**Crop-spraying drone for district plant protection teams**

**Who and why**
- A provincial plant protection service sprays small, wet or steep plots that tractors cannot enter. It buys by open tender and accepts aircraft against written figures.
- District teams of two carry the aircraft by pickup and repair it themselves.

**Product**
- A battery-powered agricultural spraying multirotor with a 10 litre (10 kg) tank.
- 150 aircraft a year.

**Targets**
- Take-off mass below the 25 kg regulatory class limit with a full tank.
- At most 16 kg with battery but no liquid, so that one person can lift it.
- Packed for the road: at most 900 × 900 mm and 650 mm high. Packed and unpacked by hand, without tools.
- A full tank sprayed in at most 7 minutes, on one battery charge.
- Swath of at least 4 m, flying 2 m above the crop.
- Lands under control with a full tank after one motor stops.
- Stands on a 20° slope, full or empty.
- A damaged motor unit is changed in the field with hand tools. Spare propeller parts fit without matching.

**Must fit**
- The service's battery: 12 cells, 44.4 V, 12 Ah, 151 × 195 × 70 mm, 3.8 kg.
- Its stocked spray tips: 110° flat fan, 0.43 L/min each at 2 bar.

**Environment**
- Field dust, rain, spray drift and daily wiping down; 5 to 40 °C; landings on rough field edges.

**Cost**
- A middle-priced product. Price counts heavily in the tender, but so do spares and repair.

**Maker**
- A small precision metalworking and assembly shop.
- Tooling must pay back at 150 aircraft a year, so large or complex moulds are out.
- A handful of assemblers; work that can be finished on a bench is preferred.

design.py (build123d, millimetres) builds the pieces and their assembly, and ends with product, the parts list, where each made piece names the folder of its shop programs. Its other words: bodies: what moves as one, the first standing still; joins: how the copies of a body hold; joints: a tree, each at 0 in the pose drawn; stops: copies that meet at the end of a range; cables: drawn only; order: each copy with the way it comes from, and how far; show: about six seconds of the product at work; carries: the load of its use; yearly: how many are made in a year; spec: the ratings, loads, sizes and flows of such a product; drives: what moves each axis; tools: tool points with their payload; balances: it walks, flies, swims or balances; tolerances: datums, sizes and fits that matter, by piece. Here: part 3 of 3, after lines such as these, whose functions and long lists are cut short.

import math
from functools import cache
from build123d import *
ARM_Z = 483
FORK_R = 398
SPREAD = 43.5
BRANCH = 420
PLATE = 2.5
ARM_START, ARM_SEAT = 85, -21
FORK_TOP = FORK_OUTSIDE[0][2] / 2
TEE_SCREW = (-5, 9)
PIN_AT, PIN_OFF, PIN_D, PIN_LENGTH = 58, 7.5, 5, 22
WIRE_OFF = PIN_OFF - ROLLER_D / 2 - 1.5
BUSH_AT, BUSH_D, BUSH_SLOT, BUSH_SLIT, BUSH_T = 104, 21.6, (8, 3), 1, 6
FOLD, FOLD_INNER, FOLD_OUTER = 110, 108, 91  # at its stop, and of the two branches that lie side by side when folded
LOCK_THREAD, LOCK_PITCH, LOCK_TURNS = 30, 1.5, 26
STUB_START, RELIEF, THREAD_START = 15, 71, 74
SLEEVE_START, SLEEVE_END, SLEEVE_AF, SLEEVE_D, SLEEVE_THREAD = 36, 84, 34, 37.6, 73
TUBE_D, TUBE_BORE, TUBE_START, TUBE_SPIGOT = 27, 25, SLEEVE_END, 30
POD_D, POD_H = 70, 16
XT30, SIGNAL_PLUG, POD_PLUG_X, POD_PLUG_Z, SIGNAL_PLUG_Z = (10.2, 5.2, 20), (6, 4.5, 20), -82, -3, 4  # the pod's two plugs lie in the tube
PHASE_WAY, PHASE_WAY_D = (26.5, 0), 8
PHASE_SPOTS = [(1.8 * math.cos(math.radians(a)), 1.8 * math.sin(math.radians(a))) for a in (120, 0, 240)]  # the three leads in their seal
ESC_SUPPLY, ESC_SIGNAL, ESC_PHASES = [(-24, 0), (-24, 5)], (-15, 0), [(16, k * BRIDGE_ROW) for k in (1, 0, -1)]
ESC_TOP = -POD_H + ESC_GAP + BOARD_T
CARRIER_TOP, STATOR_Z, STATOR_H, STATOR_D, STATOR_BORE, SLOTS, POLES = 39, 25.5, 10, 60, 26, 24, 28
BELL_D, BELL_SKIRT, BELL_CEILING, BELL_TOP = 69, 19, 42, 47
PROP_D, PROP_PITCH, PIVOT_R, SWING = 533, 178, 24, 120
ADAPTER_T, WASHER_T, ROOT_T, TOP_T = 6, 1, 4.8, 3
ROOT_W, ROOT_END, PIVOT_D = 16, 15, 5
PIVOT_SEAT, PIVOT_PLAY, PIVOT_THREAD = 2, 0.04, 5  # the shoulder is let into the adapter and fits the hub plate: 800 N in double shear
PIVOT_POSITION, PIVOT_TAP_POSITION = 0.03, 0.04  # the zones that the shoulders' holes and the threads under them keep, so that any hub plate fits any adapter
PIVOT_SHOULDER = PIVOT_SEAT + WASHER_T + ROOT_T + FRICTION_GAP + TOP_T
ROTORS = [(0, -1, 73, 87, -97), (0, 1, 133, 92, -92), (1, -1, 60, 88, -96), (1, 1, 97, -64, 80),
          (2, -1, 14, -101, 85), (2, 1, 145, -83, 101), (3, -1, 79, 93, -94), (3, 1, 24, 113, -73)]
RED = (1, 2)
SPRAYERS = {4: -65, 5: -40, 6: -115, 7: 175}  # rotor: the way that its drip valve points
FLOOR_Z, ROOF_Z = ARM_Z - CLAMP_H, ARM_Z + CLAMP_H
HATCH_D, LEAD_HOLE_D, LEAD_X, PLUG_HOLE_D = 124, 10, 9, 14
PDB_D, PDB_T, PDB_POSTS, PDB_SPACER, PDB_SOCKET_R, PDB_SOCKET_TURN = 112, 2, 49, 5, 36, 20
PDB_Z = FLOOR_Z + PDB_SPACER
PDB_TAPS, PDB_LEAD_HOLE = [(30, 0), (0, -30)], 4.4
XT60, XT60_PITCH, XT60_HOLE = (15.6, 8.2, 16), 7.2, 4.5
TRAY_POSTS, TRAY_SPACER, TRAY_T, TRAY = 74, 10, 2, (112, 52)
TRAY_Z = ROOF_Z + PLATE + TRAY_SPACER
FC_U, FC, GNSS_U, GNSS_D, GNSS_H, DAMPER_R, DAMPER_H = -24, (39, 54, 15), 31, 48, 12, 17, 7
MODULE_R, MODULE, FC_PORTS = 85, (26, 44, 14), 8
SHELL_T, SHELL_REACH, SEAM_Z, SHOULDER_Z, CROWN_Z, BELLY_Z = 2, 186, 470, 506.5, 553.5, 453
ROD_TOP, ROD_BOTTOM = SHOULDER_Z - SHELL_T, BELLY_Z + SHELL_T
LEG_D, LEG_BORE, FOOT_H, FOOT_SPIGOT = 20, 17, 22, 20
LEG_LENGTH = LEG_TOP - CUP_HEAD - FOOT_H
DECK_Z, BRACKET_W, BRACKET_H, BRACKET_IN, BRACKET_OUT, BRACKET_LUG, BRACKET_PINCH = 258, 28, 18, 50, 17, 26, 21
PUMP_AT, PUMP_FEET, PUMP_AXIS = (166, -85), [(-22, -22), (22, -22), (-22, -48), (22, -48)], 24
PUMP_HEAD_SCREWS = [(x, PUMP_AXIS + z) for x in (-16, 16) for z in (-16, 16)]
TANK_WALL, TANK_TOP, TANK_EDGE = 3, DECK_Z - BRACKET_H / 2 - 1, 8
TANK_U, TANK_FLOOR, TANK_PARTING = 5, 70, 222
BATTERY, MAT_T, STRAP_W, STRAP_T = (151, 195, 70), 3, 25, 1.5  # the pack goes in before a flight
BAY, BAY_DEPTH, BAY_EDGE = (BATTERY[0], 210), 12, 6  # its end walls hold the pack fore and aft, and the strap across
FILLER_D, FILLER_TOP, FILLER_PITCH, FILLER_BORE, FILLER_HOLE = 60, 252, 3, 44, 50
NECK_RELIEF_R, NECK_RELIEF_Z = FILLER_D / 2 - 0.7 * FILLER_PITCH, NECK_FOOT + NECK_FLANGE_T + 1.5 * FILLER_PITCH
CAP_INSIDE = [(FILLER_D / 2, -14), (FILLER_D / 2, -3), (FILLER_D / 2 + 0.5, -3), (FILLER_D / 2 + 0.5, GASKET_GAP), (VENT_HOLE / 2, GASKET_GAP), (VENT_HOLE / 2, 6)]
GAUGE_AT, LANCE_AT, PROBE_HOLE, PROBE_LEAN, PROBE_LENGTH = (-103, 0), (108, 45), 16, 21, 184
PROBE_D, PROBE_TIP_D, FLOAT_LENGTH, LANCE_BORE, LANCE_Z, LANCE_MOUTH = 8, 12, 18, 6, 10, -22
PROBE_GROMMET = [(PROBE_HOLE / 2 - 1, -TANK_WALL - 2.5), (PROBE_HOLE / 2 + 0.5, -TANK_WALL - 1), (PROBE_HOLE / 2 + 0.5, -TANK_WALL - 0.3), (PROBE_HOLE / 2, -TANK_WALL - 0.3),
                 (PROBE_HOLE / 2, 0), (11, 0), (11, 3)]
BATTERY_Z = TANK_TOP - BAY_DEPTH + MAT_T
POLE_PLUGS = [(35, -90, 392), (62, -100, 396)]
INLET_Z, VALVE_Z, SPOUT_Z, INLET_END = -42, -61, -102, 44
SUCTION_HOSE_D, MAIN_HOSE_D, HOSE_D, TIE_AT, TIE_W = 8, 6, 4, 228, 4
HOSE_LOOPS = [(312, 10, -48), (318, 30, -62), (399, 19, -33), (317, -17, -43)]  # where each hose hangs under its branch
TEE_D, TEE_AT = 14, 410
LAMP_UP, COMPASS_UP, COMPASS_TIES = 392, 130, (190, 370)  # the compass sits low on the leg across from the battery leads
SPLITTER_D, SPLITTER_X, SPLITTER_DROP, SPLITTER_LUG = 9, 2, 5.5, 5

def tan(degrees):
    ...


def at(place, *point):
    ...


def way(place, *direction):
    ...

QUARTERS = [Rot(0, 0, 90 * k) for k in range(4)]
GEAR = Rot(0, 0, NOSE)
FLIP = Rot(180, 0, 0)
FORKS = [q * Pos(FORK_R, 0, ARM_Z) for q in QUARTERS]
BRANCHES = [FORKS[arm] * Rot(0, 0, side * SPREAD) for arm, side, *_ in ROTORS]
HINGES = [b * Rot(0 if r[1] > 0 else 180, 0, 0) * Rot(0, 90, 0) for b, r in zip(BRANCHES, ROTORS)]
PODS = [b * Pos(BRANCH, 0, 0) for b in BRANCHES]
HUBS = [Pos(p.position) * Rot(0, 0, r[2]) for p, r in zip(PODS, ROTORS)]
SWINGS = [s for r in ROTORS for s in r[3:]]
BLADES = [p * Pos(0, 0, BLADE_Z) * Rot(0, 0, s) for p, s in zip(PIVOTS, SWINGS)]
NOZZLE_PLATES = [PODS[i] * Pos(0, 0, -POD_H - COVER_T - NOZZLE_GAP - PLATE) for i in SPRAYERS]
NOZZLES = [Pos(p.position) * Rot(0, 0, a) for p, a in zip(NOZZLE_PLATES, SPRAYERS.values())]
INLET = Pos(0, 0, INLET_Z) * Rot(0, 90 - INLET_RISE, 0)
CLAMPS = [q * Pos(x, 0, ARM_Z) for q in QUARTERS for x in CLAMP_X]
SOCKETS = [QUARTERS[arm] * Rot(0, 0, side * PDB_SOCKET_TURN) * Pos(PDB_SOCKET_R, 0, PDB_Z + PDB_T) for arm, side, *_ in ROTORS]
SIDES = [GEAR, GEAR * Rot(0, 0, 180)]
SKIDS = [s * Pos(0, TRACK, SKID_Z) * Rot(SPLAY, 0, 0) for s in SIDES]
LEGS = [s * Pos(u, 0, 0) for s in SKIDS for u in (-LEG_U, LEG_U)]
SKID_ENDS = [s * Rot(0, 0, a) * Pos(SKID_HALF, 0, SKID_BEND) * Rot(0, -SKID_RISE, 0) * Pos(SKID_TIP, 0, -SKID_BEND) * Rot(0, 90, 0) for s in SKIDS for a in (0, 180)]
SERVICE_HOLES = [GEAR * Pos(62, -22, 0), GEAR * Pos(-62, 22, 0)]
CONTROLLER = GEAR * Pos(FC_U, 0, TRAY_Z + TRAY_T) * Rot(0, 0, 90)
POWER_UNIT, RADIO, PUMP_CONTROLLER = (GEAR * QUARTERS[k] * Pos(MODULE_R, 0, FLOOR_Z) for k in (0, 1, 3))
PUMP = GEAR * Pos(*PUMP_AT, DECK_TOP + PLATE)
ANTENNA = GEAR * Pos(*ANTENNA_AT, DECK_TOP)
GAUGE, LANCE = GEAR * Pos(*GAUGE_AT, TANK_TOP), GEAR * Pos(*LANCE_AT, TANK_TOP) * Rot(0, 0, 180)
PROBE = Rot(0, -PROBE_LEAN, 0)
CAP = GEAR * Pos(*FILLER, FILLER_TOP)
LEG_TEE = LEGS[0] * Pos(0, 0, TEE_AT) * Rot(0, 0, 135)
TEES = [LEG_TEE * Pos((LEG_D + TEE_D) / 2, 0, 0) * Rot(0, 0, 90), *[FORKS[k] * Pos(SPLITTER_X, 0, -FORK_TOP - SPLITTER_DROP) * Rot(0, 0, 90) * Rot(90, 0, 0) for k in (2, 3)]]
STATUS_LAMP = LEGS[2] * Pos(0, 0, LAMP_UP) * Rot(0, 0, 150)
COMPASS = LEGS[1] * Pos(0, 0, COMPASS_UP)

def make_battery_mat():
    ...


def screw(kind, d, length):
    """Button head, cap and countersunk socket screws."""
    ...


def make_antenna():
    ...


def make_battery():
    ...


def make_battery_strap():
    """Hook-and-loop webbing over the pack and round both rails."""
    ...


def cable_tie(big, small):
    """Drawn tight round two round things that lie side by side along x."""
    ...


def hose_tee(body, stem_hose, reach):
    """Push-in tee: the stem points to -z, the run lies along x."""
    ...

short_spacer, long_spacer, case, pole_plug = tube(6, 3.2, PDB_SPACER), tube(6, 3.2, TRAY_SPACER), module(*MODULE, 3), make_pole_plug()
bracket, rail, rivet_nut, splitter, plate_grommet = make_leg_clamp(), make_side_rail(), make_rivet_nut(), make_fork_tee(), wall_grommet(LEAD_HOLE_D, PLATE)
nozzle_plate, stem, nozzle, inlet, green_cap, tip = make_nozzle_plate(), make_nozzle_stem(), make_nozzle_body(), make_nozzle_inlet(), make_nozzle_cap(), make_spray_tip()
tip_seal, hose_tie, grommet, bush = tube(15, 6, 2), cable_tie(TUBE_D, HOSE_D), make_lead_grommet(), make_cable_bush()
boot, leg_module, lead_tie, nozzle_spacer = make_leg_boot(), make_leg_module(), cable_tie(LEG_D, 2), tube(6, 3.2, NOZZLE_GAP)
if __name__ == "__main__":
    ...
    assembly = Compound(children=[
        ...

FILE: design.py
        ANTENNA * make_antenna(),  # Antenna-1
        ANTENNA * Pos(0, 0, PLATE) * screw("button", 4, 8),  # Antenna screw-1
        STATUS_LAMP * leg_module,  # Status lamp-1
        COMPASS * leg_module,  # Compass-1
        *[LEGS[1] * Pos(0, 0, up) * lead_tie for up in COMPASS_TIES],  # Lead tie
        TEES[0] * hose_tee(TEE_D, MAIN_HOSE_D, 20),  # Hose tee-1
        *[p * splitter for p in TEES[1:]],  # Fork tee
        *[p * Pos(*TEE_SCREW, -FORK_TOP - SPLITTER_LUG) * FLIP * screw("button", 3, 8) for p in FORKS[2:]],  # Tee screw
        LEG_TEE * Pos(0, 0, -16) * cable_tie(LEG_D, TEE_D),  # Leg tie-1
        *[BRANCHES[i] * Pos(TIE_AT, 0, 0) * Rot(0, 90, 0) * hose_tie for i in SPRAYERS],  # Hose tie
        *[p * nozzle_plate for p in NOZZLE_PLATES],  # Nozzle plate
        *[p * stem for p in NOZZLE_PLATES],  # Nozzle stem
        *[p * Pos(0, 0, PLATE) * screw("countersunk", 3, 10) for p in NOZZLE_PLATES],  # Stem screw
        *[p * nozzle for p in NOZZLES],  # Nozzle body
        *[p * INLET * inlet for p in NOZZLES],  # Nozzle inlet
        *[p * Pos(0, 0, SPOUT_Z) * Rot(0, 0, 45) * green_cap for p in NOZZLES],  # Nozzle cap
        *[p * Pos(0, 0, SPOUT_Z - 12) * tip_seal for p in NOZZLES],  # Tip seal
        *[Pos(p.position) * GEAR * Pos(0, 0, SPOUT_Z) * Rot(0, 0, 90) * tip for p in NOZZLES],  # Spray tip
        GEAR * Pos(TANK_U, 0, TANK_TOP - BAY_DEPTH) * make_battery_mat(),  # Battery mat-1
        GEAR * Pos(TANK_U, 0, BATTERY_Z) * make_battery(),  # Battery-1
        GEAR * Pos(TANK_U, 0, 0) * make_battery_strap(),  # Battery strap-1
        GEAR * Pos(*POLE_PLUGS[0]) * pole_plug,  # Plus plug-1
        GEAR * Pos(*POLE_PLUGS[1]) * pole_plug,  # Minus plug-1
    ])


# ---- The product
UP, DOWN = [0, 0, 1], [0, 0, -1]
EIGHT = range(len(ROTORS))


def some(name, unit=0, each=1):
    """The copies of a piece that belong to one arm, rotor or leg."""
    return [f"{name}-{unit * each + k + 1}" for k in range(each)]


def one(name, unit=0):
    return some(name, unit)[0]


def base_of(i):
    return one("Red motor base", RED.index(i)) if i in RED else one("Motor base", i - sum(r < i for r in RED))


def blades_of(i):
    return some("Left blade" if ROTORS[i][1] > 0 else "Right blade", i // 2, 2)


def made(name, material, finish, **more):
    return {name: {"folder": name.lower().replace(" ", "_"), "material": material, "finish": finish, **more}}


def bought(name, what, finish=None, material=None, grams=None, **more):
    said = {"finish": finish, "material": material, "grams": grams}
    return {name: {"bought": what, **{k: v for k, v in said.items() if v}, **more}}


def thread(male, d, pitch, start, end):
    return {"threads": [{"male": male, "d": d, "pitch": pitch, "from": [0, 0, start], "to": [0, 0, end]}]}


ALLOY, LAMINATE, NYLON = "aluminium 6061-T6", "phenolic laminate", "PA6-GF30"
BLACK, CARBON, PLASTIC, RUBBER, MILKY = "#26282b anodised aluminium", "#2a2c2f plastic", "#25272a plastic", "black rubber", "#eeebe4 plastic"
PUMP_NAME = "brushless pump motor 48 V 40 W with eccentric"
MOTOR_NAME = "frameless outrunner motor 6010, 130 rpm/V, 50 V 770 W, 24 slots, 28 poles"
NOZZLE_NAME = "clamp-on spray nozzle with drip valve, 110 degree flat fan, 0.43 L/min"
# Screws without a lock nut are set with threadlocker, those of the shells with a nylon patch; only the ones that spin stand among the joins
SCREWS = {"Clamp bolt": "ISO4762 M3x45", "Shell screw": "ISO7380 M3x8", "Board screw": "ISO7380 M3x16", "Plate screw": "ISO7380 M3x20", "Fork screw": "ISO7380 M3x8",
          "Stub screw": "ISO7380 M3x8", "Pinch screw": "ISO4762 M3x12", "Controller screw": "ISO7380 M2.5x6", "Cover screw": "ISO7380 M3x8",
          "Nozzle plate screw": "ISO7380 M3x16", "Motor screw": "ISO4762 M3x8", "Centre screw": "ISO7380 M4x20", "Hub screw": "ISO7380 M3x20",
          "Socket screw": "ISO7380 M4x10", "Skid screw": "ISO7380 M3x25", "Leg clamp screw": "ISO4762 M3x12", "Tank bolt": "ISO7380 M4x30",
          "Pump screw": "ISO7380 M3x10", "Pump head screw": "ISO7380 M3x10", "Antenna screw": "ISO7380 M4x8", "Stem screw": "ISO10642 M3x10", "Tee screw": "ISO7380 M3x8",
          "Clamp nut": "ISO10511 M3", "Board nut": "ISO10511 M3", "Plate nut": "ISO10511 M3", "Pump nut": "ISO10511 M3", "Leg nut": "ISO10511 M3",
          "Skid nut": "ISO10511 M3", "Leg bolt": "ISO7380 M3x30", "Key screw": "ISO7380 M3x12", "Lobe screw": "ISO7380 M3x8", "Deck screw": "ISO7380 M4x10",
          "Arm dowel": "ISO2338 4x8", "Tube dowel": "ISO2338 3x6", "Shaft clip": "DIN6799 6"}
PIECES = {
    **made("Bottom plate", LAMINATE, CARBON), **made("Top plate", LAMINATE, CARBON), **made("Controller plate", LAMINATE, CARBON),
    **made("Arm clamp", ALLOY, BLACK), **made("Support rod", ALLOY, BLACK),
    **made("Canopy", "ASA", "#f4f4f6 plastic"), **made("Lower shell", "ASA", "#f4f4f6 plastic"), **made("Air filter", "foam", "black foam"),
    **made("Distribution board", "FR4", "green plastic"), **made("Speed controller", "FR4", "green plastic"),
    **made("Inner arm", LAMINATE, CARBON), **made("Fork", "aluminium A356", "#2a2c2f paint"), **made("Nut plate", ALLOY, BLACK),
    **made("Hinge stub", ALLOY, BLACK), **made("Hinge end", ALLOY, BLACK, **thread(True, LOCK_THREAD, LOCK_PITCH, THREAD_START, TUBE_START)),
    **made("Lock sleeve", ALLOY, BLACK, **thread(False, LOCK_THREAD, LOCK_PITCH, SLEEVE_THREAD, SLEEVE_END)), **made("Branch tube", LAMINATE, CARBON),
    **made("Cable bush", "rubber EPDM", RUBBER), **made("Wire roller", "acetal (POM)", PLASTIC), **made("Tube liner", ALLOY, BLACK),
    **made("Lobe plug", "foam", "black foam"), **made("Leg boot", "rubber EPDM", RUBBER),
    **made("Motor base", ALLOY, BLACK), "Red motor base": {"folder": "motor_base", "material": ALLOY, "finish": "#c8283c anodised aluminium"},
    **made("Base cover", "aluminium 5052-H32", BLACK), **made("Thermal pad", "silicone", "grey rubber"),
    **made("Stator carrier", ALLOY, BLACK), **made("Bearing spacer", ALLOY, "aluminium"), **made("Rotor bell", ALLOY, BLACK),
    **made("Motor shaft", "stainless steel 303", "stainless steel"), **made("Blade adapter", ALLOY, BLACK), **made("Hub plate", ALLOY, BLACK),
    **made("Left blade", NYLON, "#33373b plastic"), **made("Right blade", NYLON, "#33373b plastic"),
    **made("Leg socket", ALLOY, BLACK), **made("Leg", LAMINATE, CARBON), **made("Skid tee", ALLOY, BLACK), **made("Skid", ALLOY, BLACK),
    **made("Skid sleeve", "foam", "black foam"), **made("Leg clamp", ALLOY, BLACK), **made("Side rail", LAMINATE, CARBON),
    **made("Rear plate", LAMINATE, CARBON), **made("Pump plate", LAMINATE, CARBON),
    **made("Tank", "HDPE", MILKY),
    **made("Filler neck", "HDPE", MILKY, **thread(True, FILLER_D, FILLER_PITCH, 0, NECK_RELIEF_Z)),

    **made("Filler cap", "PP", "#e4e0d8 plastic", **thread(False, FILLER_D, FILLER_PITCH, CAP_INSIDE[0][1], CAP_INSIDE[1][1])),
    **made("Filler gasket", "foam", "white foam"), **made("Battery mat", "foam", "light grey foam"),
    **made("Nozzle plate", LAMINATE, CARBON), **made("Nozzle stem", ALLOY, BLACK),
    **{name: {"bought": size, "finish": "stainless steel"} for name, size in SCREWS.items()},
    **bought("Bearing outer ring", "BEARING 698"), **bought("Bearing inner ring", "BEARING 698"), **bought("Blade washer", "NYLON M5", PLASTIC),
    **bought("Pivot screw", "low head shoulder screw 5 x 12, M4", "stainless steel", "stainless steel 304", 3.3, **thread(True, 4, 0.7, -PIVOT_SHOULDER, -PIVOT_SHOULDER - PIVOT_THREAD)),
    **bought("Hinge pin", "coiled spring pin ISO 8750 5 x 22, hardened", "stainless steel", "stainless steel 420", 2.1),
    **bought("Lobe nut", "knurled press-in standoff M3 x 3.5 for laminate", "stainless steel", "stainless steel 303", 0.6, **thread(False, 3, 0.5, ROD_TOP - ROOF_Z - PLATE, -2.3)),
    **bought("Nozzle spacer", "brass spacer 6 x 3.2 x 4", "brass", "brass C360", 0.7),
    **bought("Pod plug", "XT30 plug pair, 30 A peak, keyed", "yellow plastic", "PA6", 2), **bought("Signal plug", "two-pole signal plug pair, keyed and latched", PLASTIC, "PA6", 0.5),
    **bought("Stator", MOTOR_NAME, "copper", "copper", 118), **bought("Magnet ring", MOTOR_NAME, "steel", "steel", 47),
    **bought("Lead grommet", "rubber sealing grommet for three 2 mm leads, for an 8 mm hole", RUBBER, "rubber EPDM", 0.3),
    **bought("Plate grommet", "rubber cable grommet for a 10 mm hole in 2.5 mm", RUBBER, "rubber EPDM", 0.4),
    **bought("Shell grommet", "slit rubber cable grommet for a 14 mm hole in 2 mm", RUBBER, "rubber EPDM", 0.9),
    **bought("Sleeve O-ring", "ORING 28x1.5", RUBBER, "rubber FKM"), **bought("Friction washer", "rubber washer 5.3 x 10 x 1.5", RUBBER, "rubber EPDM", 0.1),
    **bought("Vent valve", "duckbill air inlet valve for a 5 mm hole", "white rubber", "silicone", 0.2),
    **bought("Controller spacer", "aluminium spacer 5 x 2.7 x 2", "aluminium", "aluminium", 0.1),
    **bought("Lamp lens", "press-in light pipe 5 mm", "clear", "PC", 0.1),
    **bought("Board spacer", "nylon spacer 6 x 3.2 x 5", PLASTIC, "PA6", 0.1), **bought("Plate spacer", "nylon spacer 6 x 3.2 x 10", PLASTIC, "PA6", 0.2),
    **bought("Power socket", "XT60 board socket, 30 A, keyed", "yellow plastic", "PA6", 3.5), **bought("Power plug", "XT60 cable plug, 30 A, keyed", "yellow plastic", "PA6", 3.5),
    **bought("Plus plug", "AS150 anti-spark plug pair, 150 A", "#c8283c plastic", "PA6", 20), **bought("Minus plug", "AS150 plug pair, 150 A", PLASTIC, "PA6", 20),
    **bought("Flight controller", "spraying flight controller 5 V 3 W, with gyros, accelerometers and barometer", PLASTIC, "ABS", 60),
    **bought("Power unit", "fused power unit, 12S in, 5 V 3 A out, with voltage sensing", PLASTIC, "ABS", 35),
    **bought("Radio receiver", "radio receiver and data link 2.4 GHz, 5 V 1 W", PLASTIC, "ABS", 20),
    **bought("Pump controller", "brushless pump controller 12S 5 A", PLASTIC, "ABS", 30),
    **bought("Satellite receiver", "GNSS receiver 5 V 0.5 W", PLASTIC, "ABS", 35), **bought("Damping pin", "rubber damping pin 8 x 7", RUBBER, "rubber", 0.4),
    **bought("Compass", "compass module 5 V 0.1 W for a 20 mm leg", PLASTIC, "ABS", 10), **bought("Status lamp", "status lamp module 5 V 0.5 W for a 20 mm leg", PLASTIC, "PC", 10),
    **bought("Antenna", "blade antenna 2.4 GHz on a swivel foot", PLASTIC, "ABS", 35, **thread(False, 4, 0.7, 0, -8)),
    **bought("Battery", "lithium polymer pack 12S 44.4 V 12 Ah 20C, with fuse, protection board and thermistor", "#dcdad4 plastic", "PVC", 3800),
    **bought("Battery strap", "hook-and-loop strap 25 x 600", "#3a3c40 fabric", "fabric", 18, flexible=True),
    **bought("Skid plug", "tube end plug 12", RUBBER, "rubber", 1),
    **bought("Rivet nut", "closed-end sealing rivet nut M4", "stainless steel", "stainless steel 304", 2, **thread(False, 4, 0.7, -2, -12)),
    **bought("Suction lance", "suction lance 8 x 184 with 50 mesh foot strainer, push-in sealing grommet and elbow for 8 mm hose", PLASTIC, "PP", 12),
    **bought("Level gauge", "reed level gauge 5 V, 184 long, with push-in sealing grommet", PLASTIC, "PP", 22),
    **bought("Pump head", "diaphragm pump head, 1.7 L/min at 3 bar", PLASTIC, "PP", 70,
             threads=[{"male": False, "d": 3, "pitch": 0.5, "from": [x, 0, z], "to": [x, 8, z]} for x, z in PUMP_HEAD_SCREWS]),
    **bought("Pump motor", PUMP_NAME, "aluminium", "aluminium", 130), **bought("Pump rotor", PUMP_NAME, "steel", "steel", 60),
    **bought("Suction connector", "push-in stem connector 8 mm, for 8 mm hose", "#3c78b4 plastic", "acetal (POM)", 5),
    **bought("Pressure connector", "push-in stem reducer 8 mm, for 6 mm hose", "#3c78b4 plastic", "acetal (POM)", 5),
    **bought("Hose tee", "push-in reducing tee, 6 mm hose to two of 4 mm", "#4a5cae plastic", "acetal (POM)", 9),
    **bought("Fork tee", "compact push-in tee for 4 mm hose, with a fixing lug", PLASTIC, "acetal (POM)", 3),
    **bought("Leg tie", "cable tie 4 x 150", PLASTIC, "PA6", 1, flexible=True), **bought("Hose tie", "cable tie 4 x 200", PLASTIC, "PA6", 1, flexible=True),
    **bought("Lead tie", "cable tie 4 x 150", PLASTIC, "PA6", 1, flexible=True),
    **bought("Nozzle body", NOZZLE_NAME, PLASTIC, "PA6", 42), **bought("Nozzle inlet", NOZZLE_NAME, "stainless steel", "stainless steel 304", 10),
    **bought("Nozzle cap", NOZZLE_NAME, "#2fa870 plastic", "PA6", 6), **bought("Tip seal", NOZZLE_NAME, RUBBER, "rubber EPDM", 0.4),
    **bought("Spray tip", NOZZLE_NAME, "#2fa870 plastic", "acetal (POM)", 1.5),
}
NOZZLE_PARTS = ["Nozzle body", "Nozzle inlet", "Nozzle cap", "Tip seal", "Spray tip"]
CONNECTORS = ["Suction connector-1", "Pressure connector-1"]


def pivot_holes(d, z, position):
    return [{"at": [x, 0, z], "d": d, "position": position} for x in (PIVOT_R, -PIVOT_R)]


# Both pivots of a piece are spotted and finished in one set-up on the mill.
TOLERANCES = {"Hub plate": {"features": pivot_holes(PIVOT_D, TOP_T / 2, PIVOT_POSITION)},
              "Blade adapter": {"features": [*pivot_holes(PIVOT_D, BELL_TOP + ADAPTER_T - PIVOT_SEAT / 2, PIVOT_POSITION),
                                             *pivot_holes(4, BELL_TOP + (ADAPTER_T - PIVOT_SEAT) / 2, PIVOT_TAP_POSITION)]}}


def cover_screws(i):
    return some("Nozzle plate screw", list(SPRAYERS).index(i), 4) if i in SPRAYERS else some("Cover screw", i, 4)


BODIES = {"frame": ["Bottom plate-1"], "pump rotor": ["Pump rotor-1"], "filler cap": ["Filler cap-1", "Filler gasket-1", "Vent valve-1"]}
# "glue" is epoxy on tubes, retaining compound in the motors, threadlocker on screws, foam tape under modules, lamp and compass, and the filter's adhesive rim
JOINS, JOINTS, STOPS, DRIVES = [], [], [], []
for i, (arm, side, _, *swings) in enumerate(ROTORS):
    n, outer, inner = i + 1, some("Bearing outer ring", i, 2), some("Bearing inner ring", i, 2)
    BODIES[f"branch {n}"] = [base_of(i), *outer, *cover_screws(i), *some("Pinch screw", i, 2), *some("Controller screw", i, 2), *some("Motor screw", i, 4),
                             *some("Controller spacer", i, 2),
                             *[one(p, i) for p in ("Hinge end", "Cable bush", "Branch tube", "Base cover", "Lamp lens", "Thermal pad", "Speed controller", "Stator carrier",
                                                   "Lead grommet", "Stator", "Bearing spacer", "Tube dowel", "Tube liner", "Key screw", "Pod plug", "Signal plug")]]
    BODIES[f"sleeve {n}"] = some("Lock sleeve", i)
    BODIES[f"rotor {n}"] = [*inner, *some("Hub screw", i, 2), *some("Pivot screw", i, 2), *some("Blade washer", i, 2), *some("Friction washer", i, 2),
                            *[one(p, i) for p in ("Rotor bell", "Magnet ring", "Motor shaft", "Shaft clip", "Blade adapter", "Hub plate", "Centre screw")]]
    JOINS += [[one("Hinge stub", i), one("Fork", arm), "glue"], [one("Hinge pin", i), one("Hinge stub", i), "press"], [one("Hinge end", i), one("Branch tube", i), "glue"],
              [base_of(i), one("Branch tube", i), "clamp"], [one("Lamp lens", i), one("Base cover", i), "press"], [one("Stator", i), one("Stator carrier", i), "glue"],
              [one("Magnet ring", i), one("Rotor bell", i), "glue"], [one("Motor shaft", i), one("Rotor bell", i), "press"], [one("Shaft clip", i), one("Motor shaft", i), "snap"],
              *[[ring, one("Stator carrier", i), "press"] for ring in outer], *[[ring, one("Motor shaft", i), "press"] for ring in inner],
              [one("Centre screw", i), one("Motor shaft", i), "glue"], *[[s, one("Rotor bell", i), "glue"] for s in some("Hub screw", i, 2)],
              *[[s, one("Blade adapter", i), "glue"] for s in some("Pivot screw", i, 2)],
              [one("Tube dowel", i), one("Hinge end", i), "press"], [one("Tube liner", i), one("Branch tube", i), "glue"],
              [one("Cable bush", i), one("Hinge end", i), "press"], [one("Lead grommet", i), one("Stator carrier", i), "press"],
              [one("Power socket", i), "Distribution board-1", "solder"], [one("Power plug", i), one("Power socket", i), "press"]]
    if i in SPRAYERS:
        k = list(SPRAYERS).index(i)
        BODIES[f"branch {n}"] += [one(p, k) for p in ("Nozzle plate", "Nozzle stem", "Stem screw", "Hose tie", *NOZZLE_PARTS)] + some("Nozzle spacer", k, 4)
        JOINS += [[one("Nozzle body", k), one("Nozzle stem", k), "clamp"], [one("Hose tie", k), one("Branch tube", i), "tie"]]
    JOINTS += [{"name": f"fold {n}", "type": "hinge", "on": "frame", "moves": f"branch {n}", "at": at(HINGES[i], 0, PIN_OFF, PIN_AT), "axis": [0, 0, side], "range": [0, FOLD],
                "after": {f"lock {n}": 360 * LOCK_TURNS}, "holds_by": [one("Hinge pin", i), one("Hinge end", i)]},
               {"name": f"lock {n}", "type": "screw", "on": f"branch {n}", "moves": f"sleeve {n}", "at": at(HINGES[i], 0, 0, PIN_AT), "axis": way(HINGES[i], 0, 0, 1),
                "pitch": LOCK_PITCH, "range": [0, 360 * LOCK_TURNS], "comes_out": True, "holds_by": [one("Sleeve O-ring", i), one("Lock sleeve", i)]},
               {"name": f"rotor {n}", "type": "hinge", "on": f"branch {n}", "moves": f"rotor {n}", "at": at(PODS[i], 0, 0, STATOR_Z), "axis": UP}]
    STOPS += [{"joint": f"fold {n}", "at": end, "between": [one("Hinge end", i), one("Hinge stub", i)]} for end in (0, FOLD)]
    DRIVES.append({"joint": f"rotor {n}", "by": [one("Stator", i), one("Magnet ring", i)], "rated": 0.9, "peak": 1.3, "speed": 4900 * 6})
    for k, (blade, swing) in enumerate(zip(blades_of(i), swings)):
        name, other = f"blade {2 * i + k + 1}", f"blade {2 * i + 2 - k}"
        BODIES[name] = [blade]
        JOINTS.append({"name": name, "type": "hinge", "on": f"rotor {n}", "moves": name, "at": at(BLADES[2 * i + k], 0, 0, 0), "axis": UP,
                       "range": [-SWING - swing, SWING - swing], "after": {other: -swings[1 - k]}, "holds_by": [one("Friction washer", 2 * i + k), blade]})
        STOPS += [{"joint": name, "at": end - swing, "between": [blade, one("Blade adapter", i)]} for end in (-SWING, SWING)]
JOINTS += [{"name": "pump", "type": "hinge", "on": "frame", "moves": "pump rotor", "at": at(PUMP, 0, -27, PUMP_AXIS), "axis": way(PUMP, 0, 1, 0)},
           {"name": "filler", "type": "screw", "on": "frame", "moves": "filler cap", "at": at(CAP, 0, 0, 0), "axis": UP, "pitch": FILLER_PITCH, "range": [0, 1800], "comes_out": True}]
DRIVES.append({"joint": "pump", "by": ["Pump motor-1", "Pump rotor-1"], "rated": 0.1, "peak": 0.2, "speed": 3000 * 6})
for k in range(4):
    JOINS += [[one("Inner arm", k), one("Fork", k), "glue"], [one("Nut plate", k), one("Inner arm", k), "glue"],
              [one("Plate grommet", k), "Bottom plate-1", "snap"], [one("Skid tee", k), one("Leg", k), "glue"], [one("Leg clamp", k), one("Leg", k), "clamp"],
              [one("Side rail", k // 2), one("Leg clamp", k), "glue"], [one("Skid plug", k), one("Skid", k // 2), "press"],
              [one("Lobe plug", k), one("Inner arm", k), "press"], [one("Shell grommet", k), "Lower shell-1", "snap"], [one("Leg boot", k), one("Leg socket", k), "press"]]
JOINS += [[one("Arm dowel", j), one("Arm clamp", j), "press"] for j in range(2 * len(CLAMPS))]
JOINS += [*[[foam, one("Skid", k), "press"] for k in range(2) for foam in some("Skid sleeve", k, 3)], *[[nut, "Tank-1", "crimp"] for nut in some("Rivet nut", 0, 12)],
          *[[one(unit), "Bottom plate-1", "glue"] for unit in ("Power unit", "Radio receiver", "Pump controller")],
          ["Air filter-1", "Canopy-1", "glue"], *[[nut, "Top plate-1", "press"] for nut in some("Lobe nut", 0, 8)],
          ["Flight controller-1", "Controller plate-1", "glue"], ["Status lamp-1", "Leg-3", "glue"], ["Compass-1", "Leg-2", "glue"],
          *[[tie, "Leg-2", "tie"] for tie in some("Lead tie", 0, 2)],
          *[[pin, plate, how] for pin in some("Damping pin", 0, 3) for plate, how in (("Controller plate-1", "snap"), ("Satellite receiver-1", "glue"))],
          ["Filler neck-1", "Tank-1", "weld"], ["Suction lance-1", "Tank-1", "snap"], ["Level gauge-1", "Tank-1", "snap"],
          *[[c, "Pump head-1", "press"] for c in CONNECTORS], ["Filler gasket-1", "Filler cap-1", "press"], ["Vent valve-1", "Filler cap-1", "snap"],
          ["Leg tie-1", "Leg-1", "tie"], ["Leg tie-1", "Hose tee-1", "tie"], ["Battery mat-1", "Tank-1", "rests"], ["Battery-1", "Battery mat-1", "rests"],
          *[["Battery strap-1", held, "tie"] for held in ("Side rail-1", "Side rail-2")]]


def put(names, source=None, travel=30, **more):
    return {"put": [names] if isinstance(names, str) else names, **({"from": source, "travel": travel} if source else {}), **more}


def group(name, *steps):
    return {"group": name, "steps": list(steps)}


def arm_steps(k):
    """The finished leads are drawn in from the middle, pod plugs first, before the bushes and tubes go on."""
    out = way(FORKS[k], 1, 0, 0)
    steps = [put(one("Inner arm", k)), put(one("Lobe plug", k), way(FORKS[k], -1, 0, 0), 110), put(one("Nut plate", k), out, 50), put(one("Fork", k), out, 55),
             put(some("Fork screw", k, 3), UP, 12)]
    for i in (2 * k, 2 * k + 1):
        out = way(BRANCHES[i], 1, 0, 0)
        steps += [put(one("Hinge stub", i), out), put(one("Stub screw", i), DOWN, 12), put(one("Sleeve O-ring", i), out, 35), put(one("Hinge end", i), out),
                  put(one("Wire roller", i), way(HINGES[i], 0, 1, 0), 20), put(one("Hinge pin", i), UP), put(one("Cable bush", i), out, 15), put(one("Branch tube", i), out, 40),
                  put(one("Tube dowel", i), DOWN, 10), put(one("Tube liner", i), out, 40), put(one("Lock sleeve", i), out, BRANCH - 50)]
    return [group(f"arm {k + 1}", *steps)]


def clamp_steps(halves, back):
    return [step for j in halves for step in (group(f"clamp {j + 1}", put(one("Arm clamp", j)), put(one("Arm dowel", j), back, 10)), put(f"@clamp {j + 1}", UP, 20))]


def pod_steps(i):
    """A pod is wired, lacquered and shut on the bench; on the aircraft it is only plugged in, pushed on and screwed."""
    n, outer, inner = i + 1, some("Bearing outer ring", i, 2), some("Bearing inner ring", i, 2)
    steps = [group(f"bell {n}", put(one("Rotor bell", i)), put(one("Magnet ring", i), DOWN), put(one("Motor shaft", i), DOWN, 40)),
             # A tube anvil in the carrier's open bore backs the upper inner ring while the shaft goes in. The lower bearing follows, pushed on both rings, with the shaft's top on the anvil.
             group(f"motor {n}", put(one("Stator carrier", i)), put([outer[1], inner[1]], DOWN), put(one("Lead grommet", i), UP, 10), put(one("Stator", i), UP),
                   put(f"@bell {n}", UP, 35), put(one("Bearing spacer", i), DOWN), put([outer[0], inner[0]], DOWN, 15), put(one("Shaft clip", i), way(HUBS[i], -1, 0, 0), 15)),
             group(f"cover {n}", put(one("Base cover", i)), put(one("Lamp lens", i), DOWN, 8), put(one("Thermal pad", i), UP, 8),
                   put(some("Controller spacer", i, 2), UP, 8), put(one("Speed controller", i), UP, 8), put(some("Controller screw", i, 2), UP, 10))]
    close = [put(f"@cover {n}", DOWN, 20)]
    if i in SPRAYERS:
        k = list(SPRAYERS).index(i)
        steps.append(group(f"stem {n}", put(one("Nozzle plate", k)), put(one("Nozzle stem", k), DOWN, 10), put(one("Stem screw", k), UP, 15)))
        close += [put(some("Nozzle spacer", k, 4), DOWN, 8), put(f"@stem {n}", DOWN, 15)]
    return steps + [group(f"pod {n}", put(base_of(i)), put(f"@motor {n}", UP, 10), put(some("Motor screw", i, 4), DOWN, 45), *close, put(cover_screws(i), DOWN, 20)),
                    put([one("Pod plug", i), one("Signal plug", i)], way(BRANCHES[i], 1, 0, 0), 65),
                    put(f"@pod {n}", way(BRANCHES[i], 1, 0, 0), 40), put(one("Key screw", i), DOWN, 15), put(some("Pinch screw", i, 2), way(PODS[i], 0, 1, 0), 18)]


def propeller_steps(i):
    """The two shoulders locate the hub plate before its other screws clamp it."""
    return [put(one("Blade adapter", i), UP, 10), put(some("Blade washer", i, 2), UP, 12), *[put(blade, UP, 25) for blade in blades_of(i)[::UNDER[i]]],
            put(some("Friction washer", i, 2), UP, 12),
            put(one("Hub plate", i), UP, 10), put(some("Pivot screw", i, 2), UP, 25), put([one("Centre screw", i), *some("Hub screw", i, 2)], UP, 25)]


def probe_step(name, place):
    lift = -PROBE_GROMMET[0][1] + 0.5
    return put(name, path=[[0, 0, lift], way(place, -(lift + TANK_WALL / 2) * tan(PROBE_LEAN), 0, 0), way(place * PROBE, 0, 0, PROBE_LENGTH + 5)])


def rail_step(k):
    return group(f"rail {k + 1}", put(one("Side rail", k)), *[put(clamp, way(SIDES[k], side, 0, 0), 20) for clamp, side in zip(some("Leg clamp", k, 2), (-1, 1))])


def leg_steps(k):
    return [put(some("Leg", k, 2), way(SKIDS[k], 0, 0, -1), 40 + k * LEG_LENGTH), put(some("Leg bolt", k, 2), way(SIDES[k], -1, 0, 0), 40),
            put(some("Leg nut", k, 2), way(SIDES[k], 1, 0, 0), 12)]


def skid_steps(k):
    """The tees are glued last, into legs that are bolted already, so that the skid clocks them."""
    skid, foams = one("Skid", k), some("Skid sleeve", k, 3)
    return [put(some("Leg clamp screw", k, 2), way(SIDES[k], 1, 0, 0), 25),
            group(f"skid {k + 1}", put(skid), *[put(foams[j], along=skid) for j in (1, 0, 2)], *[put(one("Skid plug", j), way(SKID_ENDS[j], 0, 0, 1), 15) for j in (2 * k, 2 * k + 1)],
                  put(some("Skid tee", k, 2), way(SKIDS[k], 0, 0, 1), 15), put(some("Skid screw", k, 2), way(SKIDS[k], 0, 1, 0)), put(some("Skid nut", k, 2), way(SKIDS[k], 0, -1, 0), 12)),
            put(f"@skid {k + 1}", way(SKIDS[k], 0, 0, -1))]


UNDER = [-1 if r[1] * r[3] > 0 else 1 for r in ROTORS]  # folded blades overlap like tiles, and the lower one goes on first
ORDER = [
    put("Bottom plate-1"), put(some("Plate grommet", 0, 4), UP, 10), put(some("Leg socket", 0, 4), DOWN, 10), put(some("Socket screw", 0, 12), UP, 15),
    group("distribution", put("Distribution board-1"), put(some("Power socket", 0, 8), UP, 10)),
    put(some("Board spacer", 0, 4), UP, 10), put("@distribution", UP, 20), put(some("Board screw", 0, 4), UP, 20), put(some("Board nut", 0, 4), DOWN, 10),
    put(["Power unit-1", "Radio receiver-1", "Pump controller-1"], UP), put(some("Support rod", 0, 8), UP, 20), *clamp_steps(range(8), DOWN),
    *[step for k in range(4) for step in (*arm_steps(k), put(f"@arm {k + 1}", UP, 45))], *clamp_steps(range(8, 16), UP), put(some("Power plug", 0, 8), UP, 15),
    group("controller", put("Controller plate-1"), put("Flight controller-1", UP, 10), put(some("Damping pin", 0, 3), UP, 10), put("Satellite receiver-1", UP, 10)),
    group("top", put("Top plate-1"), put(some("Lobe nut", 0, 8), UP, 8), put(some("Plate spacer", 0, 4), UP, 10), put("@controller", UP, 10),
          put(some("Plate screw", 0, 4), UP, 25), put(some("Plate nut", 0, 4), DOWN, 10)),
    put("@top", UP, 20), put(some("Clamp bolt", 0, 16), UP, 50), put(some("Clamp nut", 0, 16), DOWN, 10),
    put("Lower shell-1", DOWN, 60), put(some("Shell screw", 1, 8), DOWN, 12), put(some("Shell grommet", 0, 4), DOWN, 10),
    *[put(some("Leg boot", k, 2), way(SKIDS[k], 0, 0, -1), 50) for k in range(2)],
    group("tank", put("Tank-1"), put("Filler neck-1", UP, 10), put(some("Rivet nut", 0, 12), UP, 20), probe_step("Level gauge-1", GAUGE), probe_step("Suction lance-1", LANCE)),
    group("pump unit", put(["Pump motor-1", "Pump rotor-1"]), put("Pump head-1", way(PUMP, 0, 1, 0), 15), put(some("Pump head screw", 0, 4), way(PUMP, 0, -1, 0), 70)),
    group("pump", put("Pump plate-1"), put("@pump unit", UP, 10), put(some("Pump screw", 0, 4), UP, 12), put(some("Pump nut", 0, 4), DOWN, 10),
          *[put(c, way(PUMP, side, 0, 0), 12) for c, side in zip(CONNECTORS, (-1, 1))]),
    # The cross plates square the clamps while the rails' epoxy sets. The rigid cradle fits the splayed legs at one height only, and cannot slide down them.
    group("cradle", put("Rear plate-1"), *[step for k in range(2) for step in (rail_step(k), put(f"@rail {k + 1}", DOWN, 10))], put("@pump", UP, 10),
          put(some("Deck screw", 0, 4), UP, 15), put("@tank", DOWN, 40), put(some("Tank bolt", 0, 8), UP, 36)),
    *leg_steps(0), put("@cradle", way(SKIDS[0], 0, 0, -1), 260), *leg_steps(1), *skid_steps(0), *skid_steps(1),
    put("Antenna-1", DOWN, 10), put("Antenna screw-1", UP, 12), put("Status lamp-1", way(STATUS_LAMP, 1, 0, 0), 15), put("Compass-1", way(COMPASS, 1, 0, 0), 15),
    group("cap", put("Filler cap-1"), put("Filler gasket-1", DOWN, 20), put("Vent valve-1", UP, 15)), put("@cap", UP, 16),
    *[step for i in EIGHT for step in pod_steps(i)], put([one(p, k) for k in range(4) for p in NOZZLE_PARTS], DOWN, 20),
    put("Hose tee-1", way(LEG_TEE, 1, 0, 0), 20), put(some("Fork tee", 0, 2), DOWN, 20), put(some("Tee screw", 0, 2), DOWN, 12),
    put(["Leg tie-1", *some("Lead tie", 0, 2), *some("Hose tie", 0, 4)], in_place="tied"),
    group("canopy", put("Canopy-1"), put("Air filter-1", DOWN, 15)), put("@canopy", UP, 60), put([*some("Shell screw", 0, 8), *some("Lobe screw", 0, 8)], UP, 12),
    *[step for i in EIGHT for step in propeller_steps(i)],
    put("Battery mat-1", path=[[0, 0, 40], way(GEAR, -240, 0, 0)]), put("Battery-1", path=[[0, 0, 36], way(GEAR, -240, 0, 0)]), put("Battery strap-1", in_place="wound"),
    put(["Plus plug-1", "Minus plug-1"], DOWN, 20),
]


def cable(d, finish, *points):
    """A cable through points (body, place); at each it heads from the one before toward the one after."""
    spots = [Vector(p) for _, p in points]
    legs = [(b - a).normalized() for a, b in zip(spots, spots[1:])]
    heads = [legs[0], *[(a + b).normalized() for a, b in zip(legs, legs[1:])], legs[-1]]
    return {"d": d, "finish": finish, "through": [[body, p, [round(v, 4) for v in head]] for (body, p), head in zip(points, heads)]}


def run(place, *points, on="frame"):
    return [(on, at(place, *p)) for p in points]


def port(k, side):
    """Out of one of the flight controller's sockets, and down through the hatch."""
    y = (k - (FC_PORTS - 1) / 2) * (FC[1] - 8) / FC_PORTS
    edge, z = side * FC[0] / 2, FC[2] / 2
    return run(CONTROLLER, (edge - side * 3, y, z), (edge + side * 4, y, z), (edge + side * 13, y, z - 5), (edge + side * 15, y, z - 13))


def module_port(place, k):
    y = (k - 1) * (MODULE[1] - 8) / 3
    return run(place, (3 - MODULE[0] / 2, y, MODULE[2] / 2), (-3 - MODULE[0] / 2, y, MODULE[2] / 2), (-11 - MODULE[0] / 2, y, MODULE[2] / 2 + 5))


def waves(start, end, y, z):
    """Slack in the inner arm: 22 mm, of which the fold takes 17."""
    return [(start + (end - start) * k / 9, y, z + 6 * (-1) ** k * (0 < k < 9)) for k in range(10)]


def coil(start, end, turn):
    """Slack in the branch: four loose turns give 80 mm, to draw the pod's plugs out of the tube."""
    return [(start + (end - start) * k / 16, 7.5 * math.cos(math.radians(turn + 90 * k)), 7.5 * math.sin(math.radians(turn + 90 * k))) for k in range(17)]


def branch_way(i, across, up, row, turn, pin):
    """Down the inner arm, in a row past the hinge's roller, and along the branch to a pin of the pod's plugs."""
    arm, side = ROTORS[i][:2]
    y, body, end = side * (7 + across), f"branch {i + 1}", POD_PLUG_X - XT30[2] / 2
    return [*run(QUARTERS[arm], (ARM_START + 4, y, ARM_Z + up), *waves(ARM_START + 30, FORK_R - 70, y, ARM_Z + up), (FORK_R - 12, y, ARM_Z + up)),
            *run(BRANCHES[i], (20, side * across, up), (36, side * WIRE_OFF, row), (44, side * WIRE_OFF, row)),
            *run(BRANCHES[i], *[(x, side * WIRE_OFF, row) for x in (72, BUSH_AT, BUSH_AT + BUSH_T + 2)], *coil(130, 302, turn), on=body),
            *run(PODS[i], (end - 7, *pin), (end, *pin), on=body)]


def pigtail(i, pin, pad):
    """From the pod's plug to a pad of the speed controller."""
    end, (x, y) = POD_PLUG_X + XT30[2] / 2, pad
    return run(PODS[i], (end, *pin), (end + 8, *pin), (x - 14, y, max(pin[1], ESC_TOP + 12)), (x - 4, y, ESC_TOP + 8), (x, y, ESC_TOP + 1), (x, y, ESC_TOP), on=f"branch {i + 1}")


CABLES = []
for i, (arm, side, *_) in enumerate(ROTORS):
    top = XT60[2] + 8
    for finish, pole, row, turn, pad in (("red rubber", -1, -2.5, 210, ESC_SUPPLY[0]), (RUBBER, 1, 0.5, 330, ESC_SUPPLY[1])):
        x, up, pin = -pole * XT60_PITCH / 2, pole * 1.6, (pole * 2.5, POD_PLUG_Z)
        CABLES += [cable(3, finish, *run(SOCKETS[i], (x, 0, top), (x, 0, top + 2), (x / 2 + 9, up * 1.2, top + 11), (22, up * 1.5, top + 1), (33, up - side * 9, top - 11)),
                         *branch_way(i, -1, up, row, turn, pin)), cable(3, finish, *pigtail(i, pin, pad))]
    left, pin = 1 if arm in (1, 2) else -1, (0, SIGNAL_PLUG_Z)
    CABLES += [cable(2, "white rubber", *port(3 + 2 * (arm > 1) + (side * left > 0), left), *run(QUARTERS[arm], (40, side * 2, ARM_Z + 23), (62, side * 4, ARM_Z + 6)),
                     *branch_way(i, 1.5, 0, 3, 90, pin)), cable(2, "white rubber", *pigtail(i, pin, ESC_SIGNAL))]
    for (x, y), (dx, dy) in zip(ESC_PHASES, PHASE_SPOTS):
        loop = [(x, y, ESC_TOP), (x, y, ESC_TOP + 1), (x - 2, y, -7), (x - 7, y, -5.5), (3, y, -5.5), (-3.5, y, 1), (3, 0.7 * y, 7.5), (18, 1.5 * dy, 5)]  # long enough to solder with the cover off
        CABLES.append(cable(2, RUBBER, *run(PODS[i], *loop, *[(PHASE_WAY[0] + dx, dy, z) for z in (POD_H - 4, POD_H - 1, STATOR_Z - 2.5)], on=f"branch {i + 1}")))
for (u, v, z), x, finish in zip(POLE_PLUGS, (-LEAD_X, LEAD_X), ("red rubber", RUBBER)):
    pair, pack = math.copysign(3.6, x), BATTERY_Z + BATTERY[2]  # the two leads lie together but for the plugs, so that their fields cancel
    CABLES += [cable(6.5, finish, *run(GEAR, (x, 0, PDB_Z), (x, 0, FLOOR_Z - 6), (x, 0, BELLY_Z), (x + 2, -6, 438), (10 + pair, -22, 431), (28 + pair, -58, 433),
                                    (u - 3, v + 5, z + 33), (u, v, z + 20), (u, v, z + 12))),
               cable(6.5, finish, *run(GEAR, (u, v, z - 17), (u, v, z - 26), (44 + pair, -82, pack + 24), (44 + pair, -80, pack)))]
for (u, v), unit in zip(PDB_TAPS, (POWER_UNIT, PUMP_CONTROLLER)):
    for shift, finish in ((-2, "red rubber"), (2, RUBBER)):
        CABLES.append(cable(1.6, finish, *run(GEAR, (u + shift * (u == 0), v + shift * (v == 0), PDB_Z + PDB_T), (u * 1.3 + shift * (u == 0), v * 1.3 + shift * (v == 0), PDB_Z + 11)),
                            *module_port(unit * Pos(0, shift, 0), 1)[::-1]))
FRONT_HOLE, REAR_HOLE = SERVICE_HOLES
CABLES += [
    cable(2, "white rubber", *port(2, 1), *run(GEAR, (20, 22, 506), (42, 14, 505), (54, 12, 490)), *module_port(POWER_UNIT, 2)[::-1]),
    cable(2, "white rubber", *port(7, 1), *run(GEAR, (-24, 48, 490)), *module_port(RADIO, 2)[::-1]),
    cable(2, RUBBER, *port(0, 1)[:2], *run(GEAR, (1, 35, 520), (11, 43, 513), (8, 48, 498)), *module_port(RADIO, 1)[::-1]),
    cable(2, "white rubber", *port(7, -1), *run(GEAR, (-24, -48, 490)), *module_port(PUMP_CONTROLLER, 0)[::-1]),
    cable(2, RUBBER, *port(0, -1)[:2], *run(GEAR, (4, -33, 523), (16, -32, 526), (GNSS_U - 8, 1.4 - GNSS_D / 2, TRAY_Z + TRAY_T + DAMPER_H + 4))),
    cable(3, RUBBER, *module_port(PUMP_CONTROLLER, 2), *run(GEAR, (2, -50, 492), (-36, -40, 492), (-55, 0, 491)), *run(REAR_HOLE, *[(0, -1.55, z) for z in (472, 462, 450)]),
          *run(GEAR, (-66, -10, 434), (-74, -80, 426)), *run(LEGS[3], *[(-13, 0, up) for up in (400, 380, 340, 320)]),
          *run(GEAR, (-62, -160, 280), (-28, -166, 250), (30, -168, 222), (88, -170, 190), (116, -176, 172), (146, -178, 168), (178, -162, 172), (183, -154, 205), (183, -154, 262), (182, -162, 290)),
          *run(PUMP, (8, -64, PUMP_AXIS + 11), (6, -54, PUMP_AXIS + 11))),
    cable(2, RUBBER, *module_port(RADIO, 0), *run(GEAR, (46, 34, 486), (56, 0, 486)), *run(FRONT_HOLE, (0.6, 1.4, 472), (0.6, 1.4, 462), (0.6, 1.4, 450)),
          *run(GEAR, (104, -36, 433), (156, -80, 434), (196, -126, 330)), *run(ANTENNA, (14, 4, 20), (15, 2, -2), (8, 0, -8))),
    cable(2, RUBBER, *port(2, -1), *run(GEAR, (20, -24, 505), (52, -22, 490)), *run(FRONT_HOLE, (1.2, -0.9, 472), (1.2, -0.9, 462), (1.2, -0.9, 450)), *run(GEAR, (92, -46, 434), (116, -80, 428)),
          *run(STATUS_LAMP, (LEG_D / 2 + 7, 0, 30), (LEG_D / 2 + 5, 0, 19))),
    cable(2, RUBBER, *port(1, -1), *run(GEAR, (22, -30, 503), (50, -26, 489)), *run(FRONT_HOLE, *[(-1.4, -0.4, z) for z in (472, 462, 450)]), *run(GEAR, (70, 5, 436), (98, 75, 425)),
          *run(LEGS[1], *[(LEG_D / 2 + 1, 0, up) for up in (400, COMPASS_TIES[1], 330, 315)], (BRACKET_W / 2 + 3, 4, 275), (BRACKET_W / 2 + 3, 4, 245),
               *[(LEG_D / 2 + 1, 0, up) for up in (220, 205, COMPASS_TIES[0])]), *run(COMPASS, (LEG_D / 2 + 4, 0, 30), (LEG_D / 2 + 5, 0, 19))),
    cable(3, RUBBER, *port(1, 1), *run(GEAR, (-36, 30, 503), (-55, 23, 488)), *run(REAR_HOLE, *[(0, 1.55, z) for z in (472, 462, 450)]), *run(GEAR, (-95, 60, 432), (-120, 104, 420), (-122, 146, 350),
          (-124, 150, 296), (-137, 140, 274), (-135, 118, 260), (-118, 80, 256), (GAUGE_AT[0] - 3, 30, TANK_TOP + 6), (GAUGE_AT[0], 9, TANK_TOP + 4))),
]
HOSE = "#e8e4dc plastic"
CABLES += [
    cable(SUCTION_HOSE_D, RUBBER, *run(LANCE, (LANCE_MOUTH + 10, 0, LANCE_Z), (LANCE_MOUTH - 4, 0, LANCE_Z)), *run(GEAR, (162, 64, 266), (150, 90, 286), (116, 70, 292), (92, 5, 293)),
          *run(PUMP, *[(x, y, PUMP_AXIS) for x, y in ((-78, 48), (-70, 30), (-52, 22), (-44, 22))])),
    cable(MAIN_HOSE_D, HOSE, *run(PUMP, (46, 22, PUMP_AXIS), (56, 22, PUMP_AXIS)), *run(GEAR, (240, -40, 296), (195, 20, 300), (120, 100, 325), (20, 150, 335), (-80, 165, 335)),
          *run(TEES[0], (0, 0, -40), (0, 0, -18))),
    cable(HOSE_D, HOSE, *run(TEES[0], (-16, 0, 0), (-26, 0, 0)), *run(QUARTERS[2], (205, -34, 425), (270, 0, ARM_Z - 22)), *run(TEES[1], (0, 0, -50), (0, 0, -12))),
    cable(HOSE_D, HOSE, *run(TEES[0], (16, 0, 0), (34, 0, 0)), *run(QUARTERS[3], (130, -110, 415), (215, -14, 445), (280, 0, ARM_Z - 22)), *run(TEES[2], (0, 0, -50), (0, 0, -12))),
]
for k, i in enumerate(SPRAYERS):
    side, body, under = ROTORS[i][1], f"branch {i + 1}", -(TUBE_D + HOSE_D) / 2
    CABLES.append(cable(HOSE_D, HOSE, *run(TEES[1 + k // 2], (side * 9, 0, 0), (side * 20, 0, 0)),
                        *run(BRANCHES[i], (130, 0, -25), (TIE_AT - 14, 0, under - 0.8), (TIE_AT + 12, 0, under - 0.8), HOSE_LOOPS[k], on=body),
                        *run(NOZZLES[k] * INLET, (0, 0, INLET_END + 14), (0, 0, INLET_END - 6), on=body)))

SPREAD_OUT = {f"blade {k + 1}": -swing for k, swing in enumerate(SWINGS)}
SPRAYING = {"pump": 2160, **{f"rotor {i + 1}": ROTORS[i][1] * 1440 for i in EIGHT}}
STOWED = {f"blade {k + 1}": math.copysign(90, swing) - swing for k, swing in enumerate(SWINGS)}
for i, (arm, side, bearing, swing, _) in enumerate(ROTORS):
    along = 90 * arm + side * SPREAD + 180 - 35 * (side > 0)
    STOWED[f"rotor {i + 1}"] = side * (1440 + side * (along - math.copysign(90, swing) - bearing) % 360)
    STOWED[f"lock {i + 1}"] = 360 * LOCK_TURNS
FOLDS = [{f"fold {i + 1}": angle for i in EIGHT if ROTORS[i][1] == side} for side, angle in ((1, FOLD_INNER), (-1, FOLD_OUTER))]

# Supply rails
#   44.4 V (50.4 V full), 73 A in hover and 144 A at the peak: battery, two 8 AWG leads with the red and the black plug, distribution board.
#     Pulling the plugs is the isolator; the radio disarms the motors. The aircraft has no stop button.
#     Each rotor: 25 A fuse, XT60 socket, 16 AWG pair (18 A at the peak; in a braided sleeve at the hinge), XT30 plug in the tube, speed controller, three phase leads.
#     The controller limits the current by its shunt and its thermistor; 450 uF of polymer capacitors, good for 12 A, take the 6 A of ripple.
#     Pump: fused tap on the board, pump controller, three-core lead, 1 A.
#   5 V, 3 A: power unit on the board's other fused tap, flight controller. From there, each on its own lead: eight throttle signals, pump signal,
#     radio receiver (with a coaxial lead to the antenna), satellite receiver, compass, status lamp, level gauge.
#   12 V and 3.3 V: made on each speed controller for its gate drivers and its processor.
# Air and water: the body breathes through the louvres and their filter; plugs, boots and grommets shut its other openings. Each motor is cooled, and drains, between its
#   skirt and its slots. The deck under it is shut, the controller below is lacquered with its joints and cooled by the cover, and the cover has two drain holes.
# Liquid: sump, strainer, lance, pump (3 bar), tees, drip valves, tips (2 bar, 0.43 L/min each). The hoses stand among the cables
product = {
    "name": "Eight-rotor crop spraying drone",
    "yearly": 150,
    "pieces": PIECES,
    "bodies": BODIES,
    "joins": JOINS,
    "joints": JOINTS,
    "stops": STOPS,
    "drives": DRIVES,
    "cables": CABLES,
    "order": ORDER,
    "tolerances": TOLERANCES,
    "balances": True,
    "tools": [{"on": "Tank-1", "at": at(GEAR, TANK_U, 0, 170), "payload_kg": 10}],
    "carries": [{"on": ["Tank-1"], "newtons": 100}],
    "spec": {"grams": 14500, "volts": 44.4,  # 24.5 kg loaded, less 10 kg of liquid
             "loads": [{"on": "Stator carrier-1", "newtons": 50, "way": UP},  # a rotor's full thrust, and that of both on one inner arm
                       {"on": "Fork-1", "newtons": 100, "way": UP, "at": at(FORKS[0], BRANCH * math.cos(math.radians(SPREAD)), 0, 0)}],
             "flows": [{"of": "water", "bar": 0, "in": at(CAP, 0, 0, -8), "out": at(LANCE, LANCE_MOUTH + 2, 0, LANCE_Z), "bore": 3},
                       {"of": "water", "bar": 3, "in": at(NOZZLES[0] * INLET, 0, 0, INLET_END - 2), "out": at(NOZZLES[0], 0, 0, SPOUT_Z - 19), "bore": 0.9}]},
    "show": [{"move": SPREAD_OUT, "seconds": 0.8}, {"move": SPRAYING, "seconds": 2.8, "steady": True}, {"move": STOWED, "seconds": 1},
             *[{"move": fold, "seconds": 0.9} for fold in FOLDS]],
}
